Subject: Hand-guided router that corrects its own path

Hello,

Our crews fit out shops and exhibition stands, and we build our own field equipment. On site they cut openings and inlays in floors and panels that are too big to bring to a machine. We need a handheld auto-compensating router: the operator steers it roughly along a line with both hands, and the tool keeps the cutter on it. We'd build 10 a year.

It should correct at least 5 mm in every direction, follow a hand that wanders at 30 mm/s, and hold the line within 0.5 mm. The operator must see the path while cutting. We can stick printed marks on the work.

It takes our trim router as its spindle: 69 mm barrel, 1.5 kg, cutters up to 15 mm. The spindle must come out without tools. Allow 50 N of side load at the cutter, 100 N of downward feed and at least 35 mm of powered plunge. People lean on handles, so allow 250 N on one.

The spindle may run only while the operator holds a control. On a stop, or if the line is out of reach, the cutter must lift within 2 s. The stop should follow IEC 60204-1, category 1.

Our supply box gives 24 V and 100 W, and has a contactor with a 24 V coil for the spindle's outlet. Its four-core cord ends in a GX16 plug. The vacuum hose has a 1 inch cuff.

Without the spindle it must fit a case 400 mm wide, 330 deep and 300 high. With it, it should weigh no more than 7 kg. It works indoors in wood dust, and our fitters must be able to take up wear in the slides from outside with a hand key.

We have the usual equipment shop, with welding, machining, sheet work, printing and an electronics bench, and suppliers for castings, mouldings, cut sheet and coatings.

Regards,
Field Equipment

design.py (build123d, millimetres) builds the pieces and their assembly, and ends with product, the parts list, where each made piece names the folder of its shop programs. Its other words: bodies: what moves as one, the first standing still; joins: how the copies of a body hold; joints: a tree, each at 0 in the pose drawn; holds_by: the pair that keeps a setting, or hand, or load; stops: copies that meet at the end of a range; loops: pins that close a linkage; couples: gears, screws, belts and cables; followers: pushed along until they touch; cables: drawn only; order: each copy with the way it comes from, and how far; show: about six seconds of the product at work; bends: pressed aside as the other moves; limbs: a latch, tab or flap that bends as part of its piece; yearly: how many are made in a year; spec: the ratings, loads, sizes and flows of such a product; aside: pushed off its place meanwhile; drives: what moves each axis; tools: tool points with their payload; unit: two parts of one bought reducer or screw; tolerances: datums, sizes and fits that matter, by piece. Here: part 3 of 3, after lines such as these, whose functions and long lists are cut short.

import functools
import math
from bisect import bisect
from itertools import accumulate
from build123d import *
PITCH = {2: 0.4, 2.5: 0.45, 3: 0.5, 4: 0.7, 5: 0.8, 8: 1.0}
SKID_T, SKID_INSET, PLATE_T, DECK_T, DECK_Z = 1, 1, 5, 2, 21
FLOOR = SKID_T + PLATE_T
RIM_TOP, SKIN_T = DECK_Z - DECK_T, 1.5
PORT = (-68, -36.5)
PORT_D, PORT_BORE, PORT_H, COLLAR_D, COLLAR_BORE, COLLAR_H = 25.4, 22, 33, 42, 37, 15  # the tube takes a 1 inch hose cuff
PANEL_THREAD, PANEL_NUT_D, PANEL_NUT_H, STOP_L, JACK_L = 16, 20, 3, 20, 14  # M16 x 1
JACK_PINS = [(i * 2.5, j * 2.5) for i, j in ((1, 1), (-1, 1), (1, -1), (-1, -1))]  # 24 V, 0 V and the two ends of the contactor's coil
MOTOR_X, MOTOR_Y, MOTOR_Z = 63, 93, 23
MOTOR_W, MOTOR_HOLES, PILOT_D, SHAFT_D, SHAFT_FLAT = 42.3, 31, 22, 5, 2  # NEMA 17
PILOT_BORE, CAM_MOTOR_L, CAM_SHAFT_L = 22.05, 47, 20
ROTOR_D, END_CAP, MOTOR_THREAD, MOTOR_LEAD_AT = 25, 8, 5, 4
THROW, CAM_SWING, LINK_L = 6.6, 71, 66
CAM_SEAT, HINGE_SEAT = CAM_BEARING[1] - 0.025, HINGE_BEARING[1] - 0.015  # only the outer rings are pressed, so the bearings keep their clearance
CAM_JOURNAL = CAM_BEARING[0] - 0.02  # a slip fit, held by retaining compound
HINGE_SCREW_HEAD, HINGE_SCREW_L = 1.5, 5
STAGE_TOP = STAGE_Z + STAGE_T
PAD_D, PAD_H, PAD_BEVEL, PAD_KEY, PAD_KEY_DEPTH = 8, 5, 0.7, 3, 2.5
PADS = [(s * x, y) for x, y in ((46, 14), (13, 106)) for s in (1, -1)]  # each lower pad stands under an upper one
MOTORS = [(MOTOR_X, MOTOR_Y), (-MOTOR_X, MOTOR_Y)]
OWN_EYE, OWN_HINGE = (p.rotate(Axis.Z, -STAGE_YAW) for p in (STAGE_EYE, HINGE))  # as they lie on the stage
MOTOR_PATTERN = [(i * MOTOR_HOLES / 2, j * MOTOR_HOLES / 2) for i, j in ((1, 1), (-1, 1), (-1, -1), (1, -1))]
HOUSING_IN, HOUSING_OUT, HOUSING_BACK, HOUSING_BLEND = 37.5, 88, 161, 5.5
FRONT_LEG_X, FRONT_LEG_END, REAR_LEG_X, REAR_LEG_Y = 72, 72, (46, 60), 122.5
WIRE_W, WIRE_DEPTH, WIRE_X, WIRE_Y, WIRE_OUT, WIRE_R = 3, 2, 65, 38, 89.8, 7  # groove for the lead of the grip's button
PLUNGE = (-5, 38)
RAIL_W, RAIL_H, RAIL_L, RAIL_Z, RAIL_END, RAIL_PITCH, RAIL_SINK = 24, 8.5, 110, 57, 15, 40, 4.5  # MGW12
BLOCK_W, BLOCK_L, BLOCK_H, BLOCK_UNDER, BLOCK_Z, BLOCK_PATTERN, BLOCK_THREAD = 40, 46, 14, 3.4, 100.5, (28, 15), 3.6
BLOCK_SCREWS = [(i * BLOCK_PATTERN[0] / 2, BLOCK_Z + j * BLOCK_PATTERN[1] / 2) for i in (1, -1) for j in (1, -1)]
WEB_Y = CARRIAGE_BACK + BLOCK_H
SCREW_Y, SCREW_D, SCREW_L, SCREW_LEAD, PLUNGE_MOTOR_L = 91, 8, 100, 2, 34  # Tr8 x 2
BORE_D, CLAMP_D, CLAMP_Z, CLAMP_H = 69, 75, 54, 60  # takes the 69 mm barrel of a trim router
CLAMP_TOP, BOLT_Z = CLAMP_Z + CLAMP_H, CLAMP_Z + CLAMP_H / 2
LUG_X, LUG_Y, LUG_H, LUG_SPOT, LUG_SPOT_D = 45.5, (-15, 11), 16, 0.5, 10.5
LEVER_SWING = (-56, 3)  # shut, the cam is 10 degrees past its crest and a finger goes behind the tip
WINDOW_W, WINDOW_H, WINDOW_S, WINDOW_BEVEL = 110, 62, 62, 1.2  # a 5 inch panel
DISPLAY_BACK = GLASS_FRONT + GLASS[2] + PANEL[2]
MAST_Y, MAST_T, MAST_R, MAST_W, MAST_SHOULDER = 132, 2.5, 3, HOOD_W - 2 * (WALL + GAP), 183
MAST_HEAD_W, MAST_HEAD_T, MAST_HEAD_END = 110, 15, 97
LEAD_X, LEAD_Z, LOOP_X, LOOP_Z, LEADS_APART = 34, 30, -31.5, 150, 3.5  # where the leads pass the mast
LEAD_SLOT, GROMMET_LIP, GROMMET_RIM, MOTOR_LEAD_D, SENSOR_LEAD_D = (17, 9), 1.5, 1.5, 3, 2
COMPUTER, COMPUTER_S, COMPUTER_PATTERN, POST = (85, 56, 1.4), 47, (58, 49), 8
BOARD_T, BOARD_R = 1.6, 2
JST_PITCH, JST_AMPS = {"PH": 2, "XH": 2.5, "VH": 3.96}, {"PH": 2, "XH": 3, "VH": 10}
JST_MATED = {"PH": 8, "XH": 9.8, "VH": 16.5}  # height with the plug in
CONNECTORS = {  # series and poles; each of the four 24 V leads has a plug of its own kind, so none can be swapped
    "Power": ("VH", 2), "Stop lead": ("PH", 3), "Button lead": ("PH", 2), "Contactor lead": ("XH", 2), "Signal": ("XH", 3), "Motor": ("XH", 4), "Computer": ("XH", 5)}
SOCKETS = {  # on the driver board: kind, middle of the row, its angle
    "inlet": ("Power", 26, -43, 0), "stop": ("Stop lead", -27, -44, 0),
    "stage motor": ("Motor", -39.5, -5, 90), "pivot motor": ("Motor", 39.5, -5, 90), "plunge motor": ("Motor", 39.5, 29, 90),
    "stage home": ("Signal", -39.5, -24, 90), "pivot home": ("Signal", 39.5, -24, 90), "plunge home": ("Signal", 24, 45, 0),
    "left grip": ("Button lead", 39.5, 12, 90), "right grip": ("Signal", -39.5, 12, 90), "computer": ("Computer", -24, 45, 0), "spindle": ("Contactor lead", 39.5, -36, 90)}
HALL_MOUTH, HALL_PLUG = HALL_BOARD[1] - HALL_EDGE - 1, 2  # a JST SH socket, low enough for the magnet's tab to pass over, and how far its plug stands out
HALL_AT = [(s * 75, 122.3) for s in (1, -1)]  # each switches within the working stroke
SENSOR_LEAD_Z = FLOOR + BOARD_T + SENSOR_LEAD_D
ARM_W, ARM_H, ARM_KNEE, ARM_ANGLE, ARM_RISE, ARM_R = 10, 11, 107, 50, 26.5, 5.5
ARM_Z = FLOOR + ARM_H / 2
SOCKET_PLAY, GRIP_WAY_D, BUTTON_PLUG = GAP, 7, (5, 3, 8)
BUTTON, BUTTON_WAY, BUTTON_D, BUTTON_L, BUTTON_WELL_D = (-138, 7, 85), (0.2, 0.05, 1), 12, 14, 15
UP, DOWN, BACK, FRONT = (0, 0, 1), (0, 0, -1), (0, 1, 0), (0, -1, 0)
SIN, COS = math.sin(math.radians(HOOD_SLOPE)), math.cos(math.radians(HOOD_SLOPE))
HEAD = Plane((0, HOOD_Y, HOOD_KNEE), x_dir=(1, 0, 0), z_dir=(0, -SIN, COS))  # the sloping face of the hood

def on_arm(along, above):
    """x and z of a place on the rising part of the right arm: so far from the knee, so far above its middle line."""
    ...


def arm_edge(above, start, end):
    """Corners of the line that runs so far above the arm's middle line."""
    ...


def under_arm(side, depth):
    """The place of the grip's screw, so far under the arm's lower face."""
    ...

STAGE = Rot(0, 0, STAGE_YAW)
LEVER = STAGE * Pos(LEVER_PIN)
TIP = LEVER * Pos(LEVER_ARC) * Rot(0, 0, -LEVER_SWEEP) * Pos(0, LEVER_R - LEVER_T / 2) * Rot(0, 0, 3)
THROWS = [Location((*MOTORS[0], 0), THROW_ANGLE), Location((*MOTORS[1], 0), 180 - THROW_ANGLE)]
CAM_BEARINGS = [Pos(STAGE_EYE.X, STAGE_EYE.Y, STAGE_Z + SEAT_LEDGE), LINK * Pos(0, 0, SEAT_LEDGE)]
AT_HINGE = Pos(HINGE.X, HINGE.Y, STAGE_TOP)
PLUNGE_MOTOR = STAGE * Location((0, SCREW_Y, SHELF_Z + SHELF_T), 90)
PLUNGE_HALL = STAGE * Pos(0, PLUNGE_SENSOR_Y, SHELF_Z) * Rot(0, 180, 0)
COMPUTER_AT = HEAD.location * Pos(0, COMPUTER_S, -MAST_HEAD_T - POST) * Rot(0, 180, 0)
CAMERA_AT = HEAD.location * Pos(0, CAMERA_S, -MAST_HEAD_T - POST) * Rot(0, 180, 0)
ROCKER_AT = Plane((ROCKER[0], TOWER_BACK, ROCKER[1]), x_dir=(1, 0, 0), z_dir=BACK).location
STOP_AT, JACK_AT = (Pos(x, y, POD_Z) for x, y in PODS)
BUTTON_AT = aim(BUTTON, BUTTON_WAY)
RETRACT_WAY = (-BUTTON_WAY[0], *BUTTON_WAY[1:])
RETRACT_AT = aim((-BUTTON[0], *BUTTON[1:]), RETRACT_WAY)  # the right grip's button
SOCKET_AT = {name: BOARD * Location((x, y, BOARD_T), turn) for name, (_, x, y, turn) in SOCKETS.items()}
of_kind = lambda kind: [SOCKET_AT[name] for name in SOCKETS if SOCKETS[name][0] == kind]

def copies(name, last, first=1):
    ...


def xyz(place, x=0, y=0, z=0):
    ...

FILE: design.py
def way_of(place, x=0, y=0, z=1):
    return [round(v, 4) for v in (place * Pos(x, y, z)).position - place.position]


def put(names, way=None, travel=20):
    step = {"put": [names] if isinstance(names, str) else names}
    return step | {"from": list(way), "travel": travel} if way else step


def group(name, *steps):
    return {"group": name, "steps": list(steps)}


def made(folder, material, finish, **more):
    return {"folder": folder, "material": material, "finish": finish, **more}


def thread(d, start, end, male=False, pitch=None):
    return {"male": male, "d": d, "pitch": pitch or PITCH[d], "from": list(start), "to": list(end)}


def joined(names, to, how):
    return [[name, to, how] for name in names]


ALU, BLACK, WHITE, DARK = "aluminium 6061-T6", "black anodised", "#e9e7e0 plastic", "#2a2b2e plastic"
HARD_ALU = "aluminium 7075-T6"
CAM_MOTOR = "NEMA 17 high-torque stepper motor 42 x 47, 1.8 deg, 0.63 N m, 1 A, 5 mm shaft 20 long with flat"
PLUNGE_UNIT = "NEMA 17 stepper motor 42 x 34, 0.28 N m, 1.2 A, with Tr8 x 2 lead screw 100 long and anti-backlash nut, 40 N preload"
RAIL_UNIT, SCREEN_UNIT = "MGW12C profile rail 110 long with block", "5 inch touch display 5 V 1.5 W with bonded cover glass"
MOTOR_THREADS = [thread(3, (x, y, 0), (x, y, MOTOR_THREAD)) for x, y in MOTOR_PATTERN]
STANDARD = {
    "ISO10642 M3x6": ["Cam motor screw"], "ISO10642 M3x8": ["Block screw"], "ISO10642 M3x12": ["Plate screw", "Rim screw"], "ISO10642 M3x30": ["Body screw"],
    "ISO10642 M4x14": ["Shelf screw"], "ISO10642 M4x16": ["Column screw"], "ISO10642 M4x30": ["Mast screw"], "ISO10642 M5x12": ["Arm bolt"],
    "ISO4762 M2x4": ["Sensor screw"], "ISO4762 M2.5x6": ["Computer screw", "Camera screw"], "ISO4762 M3x10": ["Nut screw", "Lip screw"],
    "ISO4762 M3x12": ["Plunge motor screw"], "ISO4762 M3x40": ["Clamp screw"], "ISO4762 M4x10": ["Rail screw"], "ISO4762 M4x20": ["Arm screw"], "ISO4026 M3x4": ["Set screw"],
    "ISO7380 M3x8": ["Board screw", "Cheek screw", "Hood screw", "Display screw", "Cover screw"], "ISO7380 M4x12": ["Grip screw"],
    "INSERT M3x5": ["Rim insert", "Body insert", "Hood insert", "Head insert"],
    "BEARING 6805": ["Cam bearing inner ring", "Cam bearing outer ring"], "BEARING 695": ["Hinge bearing inner ring", "Hinge bearing outer ring", "Shaft bearing inner ring", "Shaft bearing outer ring"],
    "MAGNET 4x2": ["Home magnet"], "ISO2338 3x10": ["Column dowel", "Mast dowel", "Sole dowel"], "ROD M4x42": ["Draw bolt"], "ISO7089 M5": ["Cam washer"], "ISO10511 M4": ["Draw nut"],
    "STANDOFF M3x8": ["Board standoff"], "STANDOFF M2.5x8": ["Computer standoff", "Camera standoff"], "SWITCH rocker": ["Power switch"]}
BLACKENED = ["Rail screw", "Lip screw", "Draw bolt", "Draw nut", "Cam washer", "Cover screw", "Block screw", "Clamp screw"]
LOCKED = {  # the screws in each piece's threads
    "Stage housing-1": copies("Plate screw", 8) + copies("Arm screw", 2), "Bottom plate-1": copies("Lower pad", 4),
    "Grip arm-1": ["Arm bolt-1", "Grip screw-2"], "Grip arm-2": ["Arm bolt-2", "Grip screw-1"],
    "Mast cheek-1": [*copies("Cheek screw", 5), "Mast screw-1", "Mast screw-3"], "Mast cheek-2": [*copies("Cheek screw", 10, 6), "Mast screw-2", "Mast screw-4"],
    "Cam motor stator-1": copies("Cam motor screw", 4), "Cam motor stator-2": copies("Cam motor screw", 8, 5), "Eccentric-1": ["Set screw-1"], "Eccentric-2": ["Set screw-2"],
    "Stage-1": ["Hinge shoulder screw-1"], "Column-1": copies("Column screw", 4) + copies("Rail screw", 3), "Motor shelf-1": copies("Shelf screw", 2),
    "Plunge motor stator-1": copies("Plunge motor screw", 4), "Nut fork-1": copies("Nut screw", 2), "Rail block-1": copies("Block screw", 4),
    "Spindle clamp-1": [*copies("Clamp screw", 4), "Lip screw-1"], "Lever pin-1": ["Draw bolt-1"]}
MAST_GROMMETS = copies("Strain relief grommet", 3)
BOARD_SOCKETS = [copy for kind in CONNECTORS for copy in copies(f"{kind} socket", len(of_kind(kind)))]
BOARD_PLUGS = [copy for kind in CONNECTORS for copy in copies(f"{kind} plug", len(of_kind(kind)))]
AHEAD, BEHIND, OUTWARD, INWARD = way_of(STAGE, 0, -1, 0), way_of(STAGE, 0, 1, 0), tuple(HEAD.z_dir), tuple(-HEAD.z_dir)
SLIDE_ON = (-math.cos(math.radians(ARM_ANGLE)), 0, math.sin(math.radians(ARM_ANGLE)))


def lead(d, finish, corners, on_stage=0, radius=None):
    """A cable along straight runs with round bends. Its first on_stage corners ride on the stage."""
    points, radius = [Vector(c) for c in corners], radius or 3.45 * d
    ways = [(b - a).normalized() for a, b in zip(points, points[1:])]
    through = [(0, points[0], ways[0])]
    for k, (corner, before, after) in enumerate(zip(points[1:], ways, ways[1:]), 1):
        reach = radius * math.tan(math.radians(before.get_angle(after) / 2))
        through += [(k, corner - before * reach, before), (k, corner + after * reach, after)]
    through.append((len(ways), points[-1], ways[-1]))
    kept = [t for t, last in zip(through, [None] + through) if not last or (t[1] - last[1]).length > 1.5 or t is through[-1]]
    if (kept[-1][1] - kept[-2][1]).length < 1.5:
        del kept[-2]
    return {"d": d, "finish": finish, "through": [["stage" if k < on_stage else "frame", [round(v, 2) for v in p], [round(v, 3) for v in way]] for k, p, way in kept]}


def into(socket, bend, pole=0):
    """The last two corners of a lead that ends in that plug."""
    series, _ = CONNECTORS[SOCKETS[socket][0]]
    return [xyz(SOCKET_AT[socket], pole * JST_PITCH[series], -0.5, JST_MATED[series] + rise) for rise in (bend, 0)]


def in_hood(x, s, depth):
    return xyz(HEAD.location, x, s, -depth)


def cam_motor_lead(side, socket):
    out, z, x = MOTOR_X - MOTOR_W / 2 - 1.5, MOTOR_Z + CAM_MOTOR_L - MOTOR_LEAD_AT, side * (LEAD_X - LEADS_APART)
    run = [(side * out, MOTOR_Y, z), (x, MOTOR_Y, z), (x, MAST_Y - 8, LEAD_Z), (x, 162.4, LEAD_Z), (x, 162.4, 72), *into(socket, 11)]
    return lead(MOTOR_LEAD_D, SHEATH, run, radius=3.25 * MOTOR_LEAD_D)


def behind_leg(side, y, z):
    """The two corners of a lead that runs round the back of a rear leg, on its way to the middle."""
    return [(side * REAR_LEG_X[1], y, z), (side * (REAR_LEG_X[0] - 2), y, z)]


def cam_sensor_lead(side, socket):
    (x, y), z = HALL_AT[0], SENSOR_LEAD_Z
    run = [(side * x, y + HALL_MOUTH, z), (side * x, y + HALL_MOUTH + HALL_PLUG + 7, z), *behind_leg(side, 164, z), (side * 44, 164, 42), *into(socket, 12.6)]
    return lead(SENSOR_LEAD_D, SHEATH, run)


def from_pod(place, pin, length, z):
    """The first two corners of a lead that drops from a terminal in a pod to the height z."""
    x, y, top = xyz(place, *pin, -length)
    return [(x, y, top), (x, y, z)]


def loop_end(aside, front, low, back):
    """The corners of a service loop that rises in front of the mast and passes through it."""
    return [(LOOP_X + aside, front, low), (LOOP_X + aside, front, LOOP_Z), (LOOP_X + aside, back, LOOP_Z)]


def grip_lead(side, pole, finish):
    """One of the two wires of a grip's button, drawn on the left and mirrored for the right. They lie in a loop in the grip, long enough to draw the plug out, then side by side in the grooves of arm and housing."""
    apart, plug, through = 0.5 * pole, BUTTON_L + BUTTON_PLUG[2] / 2, -LEAD_X - LEADS_APART
    run = [xyz(BUTTON_AT, z=-plug), xyz(BUTTON_AT, z=-plug - 10), *GRIP_LOOP, *GRIP_RUN, (-HOUSING_OUT, 0, IN_GROOVE), (-WIRE_X, 0, UNDER_DECK), (-WIRE_X, WIRE_Y, UNDER_DECK),
           (-WIRE_OUT, WIRE_Y, UNDER_DECK), (-WIRE_OUT, 68, UNDER_DECK), (-WIRE_OUT, 84, LEAD_Z), (-88, 107, LEAD_Z), (-80, 117.5, LEAD_Z), (through, 117.5, LEAD_Z),
           (through, 152, LEAD_Z), (-44, 156, 45), (-44, 158.5, 90)]
    end = into("left grip", 9.4, apart) if side < 0 else into("right grip", 7.6, 0.5 + apart)
    return lead(1, finish, [(-side * (x - apart), y - apart if y == WIRE_Y else y + apart, z) for x, y, z in run] + end, radius=WIRE_R - 0.3)


SHEATH, RED, RIBBON = "black rubber", "red plastic", "white plastic"
GROOVE = ARM_H / 2 - WIRE_DEPTH / 2
IN_GROOVE, UNDER_DECK = ARM_Z + GROOVE, RIM_TOP - WIRE_DEPTH / 2
GRIP_LOOP = [(-150, -26, 36), (-154, -24, 62)]
GRIP_RUN = [(-x, 0, z) for x, z in (on_arm(ARM_RISE + 40, GROOVE), arm_edge(GROOVE, 0, 0)[1][:2])]

# Supply box: it stands on the bench and is left out. It holds the 24 V 100 W supply and a 16 A contactor (coil 24 V 2 W), which switches the
#   outlet for the spindle's cord. One four-core cord screws onto the power jack, and rises from the tool with the spindle's, clear of the camera's view.
# Rails
#   24 V, 3 A: power jack -> power switch -> inlet plug -> 3 A fuse, reverse diode and surge diode on the driver board.
#   Spindle line, 24 V, 0.1 A: from there through the stop button and the cut button, by copper alone, to the spindle plug, the jack and the contactor's coil.
#     So the spindle runs only while the cut button is held; the stop button, the power switch or a lost cord drop it. The controller senses this line,
#     plunges once the spindle has run up, and lifts the cutter when the line falls.
#   24 V motor rail, 2 A: a transistor switch that the stop button opens through a 1.7 to 3 s delay of resistors and a capacitor (IEC 60204-1, stop category 1).
#     The controller senses the stop button ahead of the cut button, and ends any move at once, homing too.
#     During the delay the cams hold and the cutter lifts, 1.5 s for the whole stroke; then all three drives are cut. The controller senses the rail.
#   5 V, 2 A: step-down converter on the driver board -> controller, home sensors and, by the computer lead, computer, display and camera.
# Drives: stage cam motor, pivot cam motor (1 A rms a phase) and plunge motor (1.2 A) each have a DRV8825 module and a four-core lead.
#   There are no brakes, encoders or fans: the cams hold by current, the lead screw locks itself, and the steps are counted from home.
#   A cam's count is checked each time it passes its Hall switch; a wrong count or a driver's fault line lifts the cutter.
# Inputs of the controller: three Hall boards (three-core leads), the stop button, the spindle line, the drivers' fault lines, and the right grip's retract button, which lifts the cutter.
# Plugs: JST VH 2 for the inlet, PH 3 (middle pole empty) for the stop button, PH 2 for the cut button and XH 2 for the contactor's coil.
#   Sockets that are alike share a pin-out: XH 3 has the signal on pole 2 and ground on pole 3, XH 4 one winding on each pair.
# The computer lead carries 5 V and the serial line; display and camera hang on the computer by flat cables.
CABLES = [
    lead(1.8, RED, [*from_pod(JACK_AT, JACK_PINS[0], JACK_L, 15), *behind_leg(1, 169, 15), (3.5, 146, 15), xyz(ROCKER_AT, 3.5, 0, -26), xyz(ROCKER_AT, 3.5, 0, -17)]),
    lead(1.8, RED, [xyz(ROCKER_AT, -3.5, 0, -17), xyz(ROCKER_AT, -3.5, 0, -26), (-20, 146, 31), (-22, 164.5, 31), *into("inlet", 6.9, -0.5)]),
    lead(1.8, SHEATH, [*from_pod(JACK_AT, JACK_PINS[1], JACK_L, 12.5), *behind_leg(1, 167, 12.5), (-26, 165, 12.5), *into("inlet", 6.9, 0.5)]),
    lead(SENSOR_LEAD_D, SHEATH, [*from_pod(JACK_AT, JACK_PINS[2], JACK_L, 8), *behind_leg(1, 171, 8), (-36, 163, 7.5), (-36, 162, 30), *into("spindle", 7.6)]),
    *[lead(1.2, RED, [*from_pod(STOP_AT, (0, 4 * pole), STOP_L, 10), *behind_leg(-1, 167 + 2 * pole, 10), (25 - 4 * pole, 154 + 2 * pole, 10), *into("stop", 6.6, 2 * pole)])
      for pole in (-0.5, 0.5)],
    cam_motor_lead(1, "stage motor"), cam_motor_lead(-1, "pivot motor"),
    cam_sensor_lead(1, "stage home"), cam_sensor_lead(-1, "pivot home"),
    # the two leads to the column hang in service loops, from a grommet that grips them
    lead(MOTOR_LEAD_D, SHEATH, [*(xyz(PLUNGE_MOTOR, 0, MOTOR_W / 2 + out, PLUNGE_MOTOR_L - MOTOR_LEAD_AT) for out in (1.5, 16)), (-32, 95, 95),
                                *loop_end(-LEADS_APART, 120, 95, 162.5), *into("plunge motor", 11)], on_stage=2),
    lead(SENSOR_LEAD_D, SHEATH, [*(xyz(PLUNGE_HALL, 0, HALL_MOUTH + out, BOARD_T + 2) for out in (0, HALL_PLUG + 7)), (11, 129, 62), (-10, 129, 62),
                                 *loop_end(LEADS_APART, 123.5, 62, 159), *into("plunge home", 7.6)], on_stage=2),
    *[grip_lead(side, pole, finish) for side in (-1, 1) for pole, finish in ((-1, RED), (1, SHEATH))],
    lead(3, SHEATH, [*into("computer", 11)[::-1], xyz(COMPUTER_AT, -24, -24.5, 30), xyz(COMPUTER_AT, -24, -24.5, COMPUTER[2] + 8.5)]),
    # the display's cable hangs over the mast's top edge, and is plugged in from the open back once the hood is on
    lead(0.4, RIBBON, [in_hood(30, WINDOW_S + 15, DISPLAY_BACK + 2), in_hood(30, WINDOW_S + 15, MAST_HEAD_T - 1.8), in_hood(30, MAST_HEAD_END + 2, MAST_HEAD_T - 1.8),
                       in_hood(30, MAST_HEAD_END + 2, 38), xyz(COMPUTER_AT, -38.7, 0, 15), xyz(COMPUTER_AT, -38.7, 0, COMPUTER[2] + 5.5)]),
    lead(0.4, RIBBON, [xyz(COMPUTER_AT, 2.7, 16, COMPUTER[2] + 5.5), xyz(COMPUTER_AT, 2.7, 16, 10), xyz(COMPUTER_AT, 0, COMPUTER[1] / 2 + 0.5, 10),
                       xyz(COMPUTER_AT, 0, COMPUTER[1] / 2 + 0.5, -5), xyz(CAMERA_AT, 0, -9, -5), xyz(CAMERA_AT, 0, -9, -2.5)]),
]

product = {
    "name": "Handheld auto-compensating router",
    "yearly": 10,
    "pieces": {
        "Stage housing": made("stage_housing", ALU, BLACK),
        "Bottom plate": made("bottom_plate", ALU, BLACK, threads=[thread(PAD_D, (x, y, SKID_T), (x, y, FLOOR)) for x, y in PADS]),
        "Skid": made("skid", "phenolic laminate", "black plastic"),
        "Lower pad": made("lower_pad", "phosphor bronze", "bronze", threads=[thread(PAD_D, (0, 0, 0), (0, 0, PAD_H), True)]),
        "Upper pad": made("upper_pad", "acetal (POM)", "black plastic"),
        "Stage wiper": made("stage_wiper", "felt", "black felt"),
        "Pad wiper": made("pad_wiper", "felt", "black felt"),
        "Eccentric": made("eccentric", ALU, "aluminium"),
        "Stage": made("stage", ALU, BLACK),
        "Pivot link": made("pivot_link", ALU, BLACK),
        "Column": made("column", ALU, BLACK),
        "Motor shelf": made("motor_shelf", ALU, BLACK),
        "Nut fork": made("nut_fork", ALU, BLACK),
        "Carriage": made("carriage", ALU, BLACK),
        "Spindle clamp": made("spindle_clamp", ALU, BLACK),
        "Clamp lever": made("clamp_lever", HARD_ALU, BLACK),
        "Lever pin": made("lever_pin", "free-cutting steel 11SMnPb30", "blackened steel", threads=[thread(4, (0, -3, 0), (0, 3, 0))]),
        "Lever tip": made("lever_tip", "PA12", "#c8381f plastic"),
        "Base rim": made("base_rim", "PA12", WHITE),
        "Deck": made("deck", "ABS", DARK),
        "Dust port": made("dust_port", "PA12", "#e9e4d6 plastic"),
        "Body": made("body", "PA12", WHITE),
        "Dust curtain": made("dust_curtain", "rubber EPDM", "black rubber"),
        "Grip arm": made("grip_arm", ALU, "aluminium"),
        "Grip": made("grip", "PA12", "#efeeec plastic"),
        "Right grip": made("right_grip", "PA12", "#efeeec plastic"),
        "Camera mast": made("camera_mast", "aluminium 5052-H32", BLACK),
        "Mast cheek": made("mast_cheek", ALU, "aluminium"),
        "Hood": made("hood", "PA12", DARK),
        "Rear cover": made("rear_cover", "PA12", DARK),
        "Screen gasket": made("screen_gasket", "foam", "black rubber"),
        "Display bar": made("display_bar", "PA12", DARK),
        "Camera window": made("camera_window", "acrylic", "clear"),
        "Driver board": made("driver_board", "FR4", "green plastic"),
        "Home sensor board": made("home_sensor_board", "FR4", "green plastic"),
        **{name: {"bought": size} | ({"finish": "blackened steel"} if name in BLACKENED else {}) for size, names in STANDARD.items() for name in names},
        "Strain relief grommet": {"bought": "slit two-cable rubber grommet for a 17 x 9 hole, 2.5 panel", "material": "rubber", "finish": "black rubber", "grams": 1},
        "Cam motor stator": {"bought": CAM_MOTOR, "material": "steel", "finish": "blackened steel", "grams": 275, "threads": MOTOR_THREADS},
        "Cam motor rotor": {"bought": CAM_MOTOR, "material": "steel", "finish": "steel", "grams": 85},
        "Plunge motor stator": {"bought": PLUNGE_UNIT, "material": "steel", "finish": "blackened steel", "grams": 175, "threads": MOTOR_THREADS},
        "Lead screw rotor": {"bought": PLUNGE_UNIT, "material": "steel", "finish": "steel", "grams": 85},
        "Lead nut": {"bought": PLUNGE_UNIT, "material": "brass", "finish": "brass", "grams": 22},
        "Plunge rail": {"bought": RAIL_UNIT, "material": "steel", "finish": "#55575a steel", "grams": 164},
        "Rail block": {"bought": RAIL_UNIT, "material": "steel", "finish": "blackened steel", "grams": 71,
                       "threads": [thread(3, (x, -BLOCK_H, z), (x, BLOCK_THREAD - BLOCK_H, z)) for x, z in BLOCK_SCREWS]},
        "Hinge shoulder screw": {"bought": "low head shoulder screw 5 x 4, M4", "material": "steel", "finish": "steel", "grams": 1.5,
                                 "threads": [thread(4, (0, 0, 0), (0, 0, -HINGE_SCREW_L), True)]},
        "Screen window": {"bought": SCREEN_UNIT, "material": "glass", "finish": "#33353a paint", "grams": 23},
        "Display": {"bought": SCREEN_UNIT, "finish": "steel", "grams": 70},
        "Computer": {"bought": "single-board computer 85 x 56, 5 V 5 W", "finish": "green plastic", "grams": 50},
        "Camera": {"bought": "camera module 5 V 1 W with M12 lens", "finish": "black plastic", "grams": 15},
        "Cut button": {"bought": "12 mm snap-in momentary push button switch with 2-pole socket, 24 V 1 A", "finish": "#bdb9b2 plastic", "grams": 4},
        "Retract button": {"bought": "12 mm snap-in momentary push button switch with 2-pole socket, 24 V 1 A", "finish": "black plastic", "grams": 4},
        "Button plug": {"bought": "2-pole crimp plug, 2.5 pitch, 3 A", "material": "PA6", "finish": "black plastic", "grams": 0.2},
        "Stop button": {"bought": "16 mm latching stop button switch, normally closed, 24 V 5 A", "finish": "red plastic", "grams": 15,
                        "threads": [thread(PANEL_THREAD, (0, 0, 0), (0, 0, -9), True, 1)]},
        "Power jack": {"bought": "GX16 4-pole screw-locking panel socket, 24 V 5 A", "finish": "zinc steel", "grams": 9,
                       "threads": [thread(PANEL_THREAD, (0, 0, 0), (0, 0, -9), True, 1)]},
        **{name: {"bought": "slotted ring nut M16 x 1", "material": "steel", "finish": "zinc steel", "grams": 2,
                  "threads": [thread(PANEL_THREAD, (0, 0, 0), (0, 0, PANEL_NUT_H), pitch=1)]} for name in ("Stop button nut", "Jack nut")},
        **{f"{kind} {part}": {"bought": f"JST {series} {poles}-pole {part}, {JST_AMPS[series]} A", "material": "PA6", "finish": "white plastic", "grams": 0.5}
           for kind, (series, poles) in CONNECTORS.items() for part in ("socket", "plug")},
    },
    "bodies": {
        "frame": ["Stage housing-1"],
        "stage cam": ["Cam motor rotor-1", "Eccentric-1", "Set screw-1", "Cam bearing inner ring-1", "Shaft bearing inner ring-1"],
        "pivot cam": ["Cam motor rotor-2", "Eccentric-2", "Set screw-2", "Cam bearing inner ring-2", "Shaft bearing inner ring-2"],
        "link": ["Pivot link-1", "Cam bearing outer ring-2", "Hinge bearing outer ring-1", "Home magnet-2"],
        "stage": ["Stage-1", "Stage wiper-1", "Cam bearing outer ring-1", "Hinge bearing inner ring-1", "Hinge shoulder screw-1", "Home magnet-1", "Column-1", "Plunge rail-1",
                  "Motor shelf-1", "Plunge motor stator-1", "Home sensor board-3", *copies("Sensor screw", 6, 5), *copies("Column dowel", 2),
                  *copies("Column screw", 4), *copies("Rail screw", 3), *copies("Shelf screw", 2), *copies("Plunge motor screw", 4)],
        "lead screw": ["Lead screw rotor-1"],
        "carriage": ["Carriage-1", "Rail block-1", "Nut fork-1", "Lead nut-1", "Home magnet-3", "Spindle clamp-1", "Lip screw-1", "Lever pin-1", "Draw bolt-1",
                     "Cam washer-1", "Draw nut-1", *copies("Nut screw", 2), *copies("Block screw", 4), *copies("Clamp screw", 4)],
        "lever": ["Clamp lever-1", "Lever tip-1"],
    },
    "joins": [
        ["Cam bearing outer ring-1", "Stage-1", "press"], ["Cam bearing outer ring-2", "Pivot link-1", "press"], ["Hinge bearing outer ring-1", "Pivot link-1", "press"],
        *[[f"Eccentric-{k}", f"Cam bearing inner ring-{k}", "glue"] for k in (1, 2)],
        # the compound on the shafts is a mild one, so that the bottom plate can be drawn off
        *joined(copies("Shaft bearing outer ring", 2), "Bottom plate-1", "glue"), *[[f"Shaft bearing inner ring-{k}", f"Cam motor rotor-{k}", "glue"] for k in (1, 2)],
        ["Home magnet-1", "Stage-1", "glue"], ["Home magnet-2", "Pivot link-1", "glue"], ["Home magnet-3", "Nut fork-1", "glue"],
        *joined(copies("Column dowel", 2), "Stage-1", "press"), *joined(copies("Mast dowel", 2) + copies("Sole dowel", 2) + copies("Upper pad", 4), "Stage housing-1", "press"),
        ["Skid-1", "Bottom plate-1", "glue"], ["Stage wiper-1", "Stage-1", "glue"], *joined(copies("Pad wiper", 4), "Stage housing-1", "glue"), ["Dust curtain-1", "Body-1", "glue"],
        # the screws hold by their threads; the glue is thread lock, of the kind that a key undoes
        *[[copy, piece, "glue"] for piece, screws in LOCKED.items() for copy in screws],
        # the knurled inserts are melted in with a hot tip, and the standoffs clinch the sheet as they are pressed in
        *joined(copies("Rim insert", 6), "Base rim-1", "press"), *joined(copies("Body insert", 4), "Body-1", "press"),
        *joined(copies("Hood insert", 8) + copies("Head insert", 4), "Hood-1", "press"),
        *joined(copies("Board standoff", 4) + copies("Computer standoff", 4) + copies("Camera standoff", 4), "Camera mast-1", "press"),
        *joined(BOARD_SOCKETS, "Driver board-1", "solder"),
        # the plugs hold by their contacts and a friction lock, and pull out by hand
        *[[plug, plug.replace("plug", "socket"), "press"] for plug in BOARD_PLUGS], ["Button plug-1", "Cut button-1", "press"], ["Button plug-2", "Retract button-1", "press"],
        ["Deck-1", "Base rim-1", "glue"], ["Dust port-1", "Deck-1", "glue"], ["Lever tip-1", "Clamp lever-1", "glue"], ["Cut button-1", "Grip-1", "snap"], ["Retract button-1", "Right grip-1", "snap"],
        ["Screen gasket-1", "Hood-1", "glue"], ["Camera window-1", "Rear cover-1", "glue"], ["Power switch-1", "Rear cover-1", "snap"],
        *joined(MAST_GROMMETS, "Camera mast-1", "snap"),  # they are folded through their holes and held by their lips
    ],
    "joints": [
        # the cams' ranges are limits in the controller; well past them the stage and the link meet the housing
        {"name": "stage cam", "type": "hinge", "on": "frame", "moves": "stage cam", "at": [*MOTORS[0], MOTOR_Z], "axis": UP, "range": [-CAM_SWING, CAM_SWING]},
        {"name": "pivot cam", "type": "hinge", "on": "frame", "moves": "pivot cam", "at": [*MOTORS[1], MOTOR_Z], "axis": DOWN, "range": [-CAM_SWING, CAM_SWING]},
        {"name": "stage eye", "type": "hinge", "on": "stage cam", "moves": "stage", "at": xyz(CAM_BEARINGS[0], z=3.5), "axis": UP},
        {"name": "link eye", "type": "hinge", "on": "pivot cam", "moves": "link", "at": xyz(CAM_BEARINGS[1], z=3.5), "axis": UP},
        {"name": "plunge", "type": "slide", "on": "stage", "moves": "carriage", "at": xyz(STAGE, 0, WEB_Y - RAIL_H / 2, BLOCK_Z), "axis": UP, "range": PLUNGE},
        {"name": "lead screw", "type": "hinge", "on": "stage", "moves": "lead screw", "at": xyz(PLUNGE_MOTOR), "axis": UP},
        {"name": "clamp lever", "type": "hinge", "on": "clamp jaw", "moves": "lever", "at": xyz(LEVER), "axis": UP, "range": LEVER_SWING,
         "holds_by": ["Clamp lever-1", "Cam washer-1"]},
    ],
    "loops": [{"between": ["link", "stage"], "at": xyz(AT_HINGE, z=2), "axis": UP}],
    "couples": [{"follows": "lead screw", "drive": "plunge", "ratio": -360 / SCREW_LEAD, "between": ["Lead screw rotor-1", "Lead nut-1"], "unit": True}],
    "limbs": [{"name": "clamp jaw", "of": "Spindle clamp-1", "box": [[-LUG_X, -LUG_X, CLAMP_Z - 1], [LUG_X + 1, 0, CLAMP_TOP + 1]],
               "at": [-(BORE_D + CLAMP_D) / 4, 0, BOLT_Z], "axis": UP, "range": [0, 0.38], "with": ["Draw nut-1", "Draw bolt-1", "Lever pin-1"]}],
    "followers": [{"joint": "clamp jaw", "between": ["Clamp lever-1", "Cam washer-1"], "toward": -1}],
    "stops": [{"joint": "plunge", "at": end, "between": ["Nut fork-1", "Column-1"]} for end in PLUNGE]
    + [{"joint": "clamp lever", "at": LEVER_SWING[0], "between": ["Clamp lever-1", "Spindle clamp-1"]},
       {"joint": "clamp lever", "at": LEVER_SWING[1], "between": ["Clamp lever-1", "Draw bolt-1"]}],
    "bends": [["Dust curtain-1", other] for other in ("Column-1", "Column screw-2", "Motor shelf-1", "Nut fork-1", "Plunge motor stator-1")],
    "drives": [  # a stepper has no overload: its peak is what it holds or pushes near standstill
        {"joint": "stage cam", "by": ["Cam motor stator-1", "Cam motor rotor-1"], "rated": 0.5, "peak": 0.63, "speed": 600},
        {"joint": "pivot cam", "by": ["Cam motor stator-2", "Cam motor rotor-2"], "rated": 0.5, "peak": 0.63, "speed": 600},
        {"joint": "plunge", "by": ["Plunge motor stator-1", "Lead screw rotor-1"], "rated": 100, "peak": 200, "speed": 30},
    ],
    "tools": [{"on": "Spindle clamp-1", "at": [0, 0, CLAMP_Z], "payload_kg": 1.5}],
    "cables": CABLES,
    "order": [
        put("Stage housing-1"),
        put(copies("Upper pad", 4), DOWN), put(copies("Pad wiper", 4), DOWN), put(copies("Mast dowel", 2), UP), put(copies("Sole dowel", 2), DOWN),
        put(["Cam motor stator-1", "Cam motor rotor-1"], UP, 25), put(["Cam motor stator-2", "Cam motor rotor-2"], UP, 25),
        put(copies("Cam motor screw", 8), DOWN, 30),
        group("link", put("Pivot link-1"), put(["Cam bearing inner ring-2", "Cam bearing outer ring-2"], UP), put(["Hinge bearing inner ring-1", "Hinge bearing outer ring-1"], UP),
              put("Eccentric-2", DOWN), put("Home magnet-2", DOWN)),
        group("stage", put("Stage-1"), put(["Cam bearing inner ring-1", "Cam bearing outer ring-1"], UP), put("Eccentric-1", UP), put("Home magnet-1", DOWN), put("Stage wiper-1", DOWN),
              put(copies("Column dowel", 2), UP), put("@link", UP), put("Hinge shoulder screw-1", UP)),
        put("@stage", DOWN, 30),  # against the upper pads; the eccentrics stay loose on their shafts
        group("fork", put("Nut fork-1"), put("Home magnet-3", UP), put("Lead nut-1", DOWN), put(copies("Nut screw", 2), DOWN, 25)),
        group("column", put("Column-1"), put("Motor shelf-1", BEHIND), put(copies("Shelf screw", 2), AHEAD),
              put(["Plunge rail-1", "Rail block-1"], AHEAD), put(["Rail screw-1", "Rail screw-3"], AHEAD),
              put("Rail screw-2", AHEAD) | {"aside": {"Rail block-1": [0, 0, PLUNGE[1] + 2]}},
              put("Home sensor board-3", DOWN), put(copies("Sensor screw", 6, 5), DOWN),
              put("Carriage-1", AHEAD), put(copies("Block screw", 4), AHEAD), put("@fork", BEHIND, 70),
              put(["Plunge motor stator-1", "Lead screw rotor-1"], UP, 135), put(copies("Plunge motor screw", 4), DOWN)),  # the screw is run down through its nut
        put("@column", UP, 30), put(copies("Column screw", 4), DOWN),
        group("sole", put("Bottom plate-1"), put("Skid-1", DOWN), *[put([f"Shaft bearing inner ring-{k}", f"Shaft bearing outer ring-{k}"], UP) for k in (1, 2)], put(copies("Home sensor board", 2), UP), put(copies("Sensor screw", 4), UP)),
        put("@sole", DOWN), put(copies("Plate screw", 8), DOWN), put(copies("Lower pad", 4), DOWN),
        # only now that the pads hold the stage at its height are the eccentrics locked
        put("Set screw-1", way_of(THROWS[0], 1, 0, 0), 40), put("Set screw-2", way_of(THROWS[1], 1, 0, 0), 40),
        put(copies("Grip arm", 2), FRONT), put(copies("Arm screw", 2), FRONT, 25), put(copies("Arm bolt", 2), DOWN),
        group("rim", put("Base rim-1"), put(copies("Rim insert", 6), DOWN), put("Deck-1", UP), put("Dust port-1", UP),
              put(["Stop button-1", "Power jack-1"], UP, 25), put(["Stop button nut-1", "Jack nut-1"], DOWN, 35)),
        put("@rim", UP, 175), put(copies("Rim screw", 6), DOWN),
        group("lever", put("Clamp lever-1"), put("Lever pin-1", UP), put("Draw bolt-1", AHEAD), put("Lever tip-1", way_of(TIP, 1, 0, 0))),
        group("clamp", put("Spindle clamp-1"), put("Cam washer-1", BEHIND), put("@lever", BEHIND, 70), put("Draw nut-1", AHEAD)),
        put("@clamp", AHEAD, 30), put(copies("Clamp screw", 4), BEHIND, 45), put("Lip screw-1", UP),
        group("board", put("Driver board-1"), put(BOARD_SOCKETS, BACK)),
        group("mast", put("Camera mast-1"), put(copies("Board standoff", 4), FRONT), put(copies("Computer standoff", 4) + copies("Camera standoff", 4), OUTWARD),
              put(MAST_GROMMETS, BACK), put(copies("Mast cheek", 2), BACK, 30),
              put(copies("Cheek screw", 3) + copies("Cheek screw", 8, 6), FRONT), put(copies("Cheek screw", 5, 4) + copies("Cheek screw", 10, 9), OUTWARD),
              put("Computer-1", INWARD), put(copies("Computer screw", 4), INWARD), put("Camera-1", INWARD), put(copies("Camera screw", 4), INWARD),
              put("@board", BACK), put(copies("Board screw", 4), BACK)),
        put("@mast", UP, 170), put(copies("Mast screw", 4), DOWN, 35),
        put(BOARD_PLUGS, BACK),
        group("body", put("Body-1"), put(copies("Body insert", 4), DOWN), put("Dust curtain-1", BACK, 70)),
        put("@body", UP, 160), put(copies("Body screw", 4), DOWN, 35),
        group("hood", put("Hood-1"), put(copies("Hood insert", 8), BACK), put(copies("Head insert", 4), INWARD), put("Screen gasket-1", INWARD, 5),
              {"put": ["Screen window-1", "Display-1"], "path": [[0, s * COS + t * SIN, s * SIN - t * COS] for s, t in ((-2.5, 0), (0, 12), (-4.5, 0), (0, 30), (100, 0))]},
              put("Display bar-1", INWARD), put(copies("Display screw", 2), INWARD)),
        put("@hood", UP, 220), put(copies("Hood screw", 4), BACK),
        group("cover", put("Rear cover-1"), put("Power switch-1", BACK, 25), put("Camera window-1", INWARD)),
        put("@cover", BACK, 60), put(copies("Cover screw", 4), BACK), put(copies("Cover screw", 6, 5), INWARD),
        # the wires go up through the grip and out at its crown, where the button is plugged on and then snapped in
        put("Grip-1", SLIDE_ON, 45), put("Grip screw-1", way_of(under_arm(-1, 0))),
        group("button", put("Cut button-1"), put("Button plug-1", way_of(BUTTON_AT, z=-1))),
        put("@button", BUTTON_WAY, 25),
        put("Right grip-1", (-SLIDE_ON[0], *SLIDE_ON[1:]), 45), put("Grip screw-2", way_of(under_arm(1, 0))),
        group("retract", put("Retract button-1"), put("Button plug-2", way_of(RETRACT_AT, z=-1))),
        put("@retract", RETRACT_WAY, 25),
    ],
    "show": [
        {"move": {"clamp lever": LEVER_SWING[0], "plunge": PLUNGE[1]}, "seconds": 1.3},
        {"move": {"plunge": PLUNGE[0], "stage cam": CAM_SWING, "pivot cam": 16}, "seconds": 1.5},
        *[{"move": {"stage cam": a, "pivot cam": b}, "seconds": 0.45} for a, b in ((16, CAM_SWING), (-42, 27), (-CAM_SWING, -16), (-16, -CAM_SWING), (42, -27), (CAM_SWING, 16))],
        {"move": {"plunge": 25, "stage cam": 0, "pivot cam": 0}, "seconds": 0.9},
        {"move": {"plunge": 0, "clamp lever": 0}, "seconds": 0.9},
    ],
    "tolerances": {
        "Stage": {"general": "ISO 2768-mK", "features": [{"at": [OWN_EYE.X, OWN_EYE.Y, STAGE_TOP], "d": CAM_SEAT, "size": "JS6"}]},
        "Pivot link": {"general": "ISO 2768-mK", "features": [{"at": [x, 0, 3], "d": d, "size": "JS6"} for x, d in ((0, CAM_SEAT), (LINK_L, HINGE_SEAT))]},
        "Eccentric": {"general": "ISO 2768-mK", "features": [{"at": [THROW + CAM_JOURNAL / 2, 0, 3], "size": "js6"}]},
    },
    "spec": {
        "grams": 4430,
        "volts": 24, "watts": 47,
        "loads": [{"on": "Spindle clamp-1", "newtons": 50, "way": [1, 0, 0], "at": [0, 0, 0]},  # the cut: with the drag of pads and wipers it takes 0.41 N m of a cam
                  {"on": "Grip-1", "newtons": 250, "way": DOWN},  # a hand that leans on the grip
                  {"joint": "clamp lever", "newtons": 100}],
        "flows": [{"of": "air", "bar": 0, "in": [0, 0, SKID_T / 2], "out": [*PORT, DECK_Z + PORT_H - 3], "bore": 8}],  # dust, from the cutter to the hose
    },
}
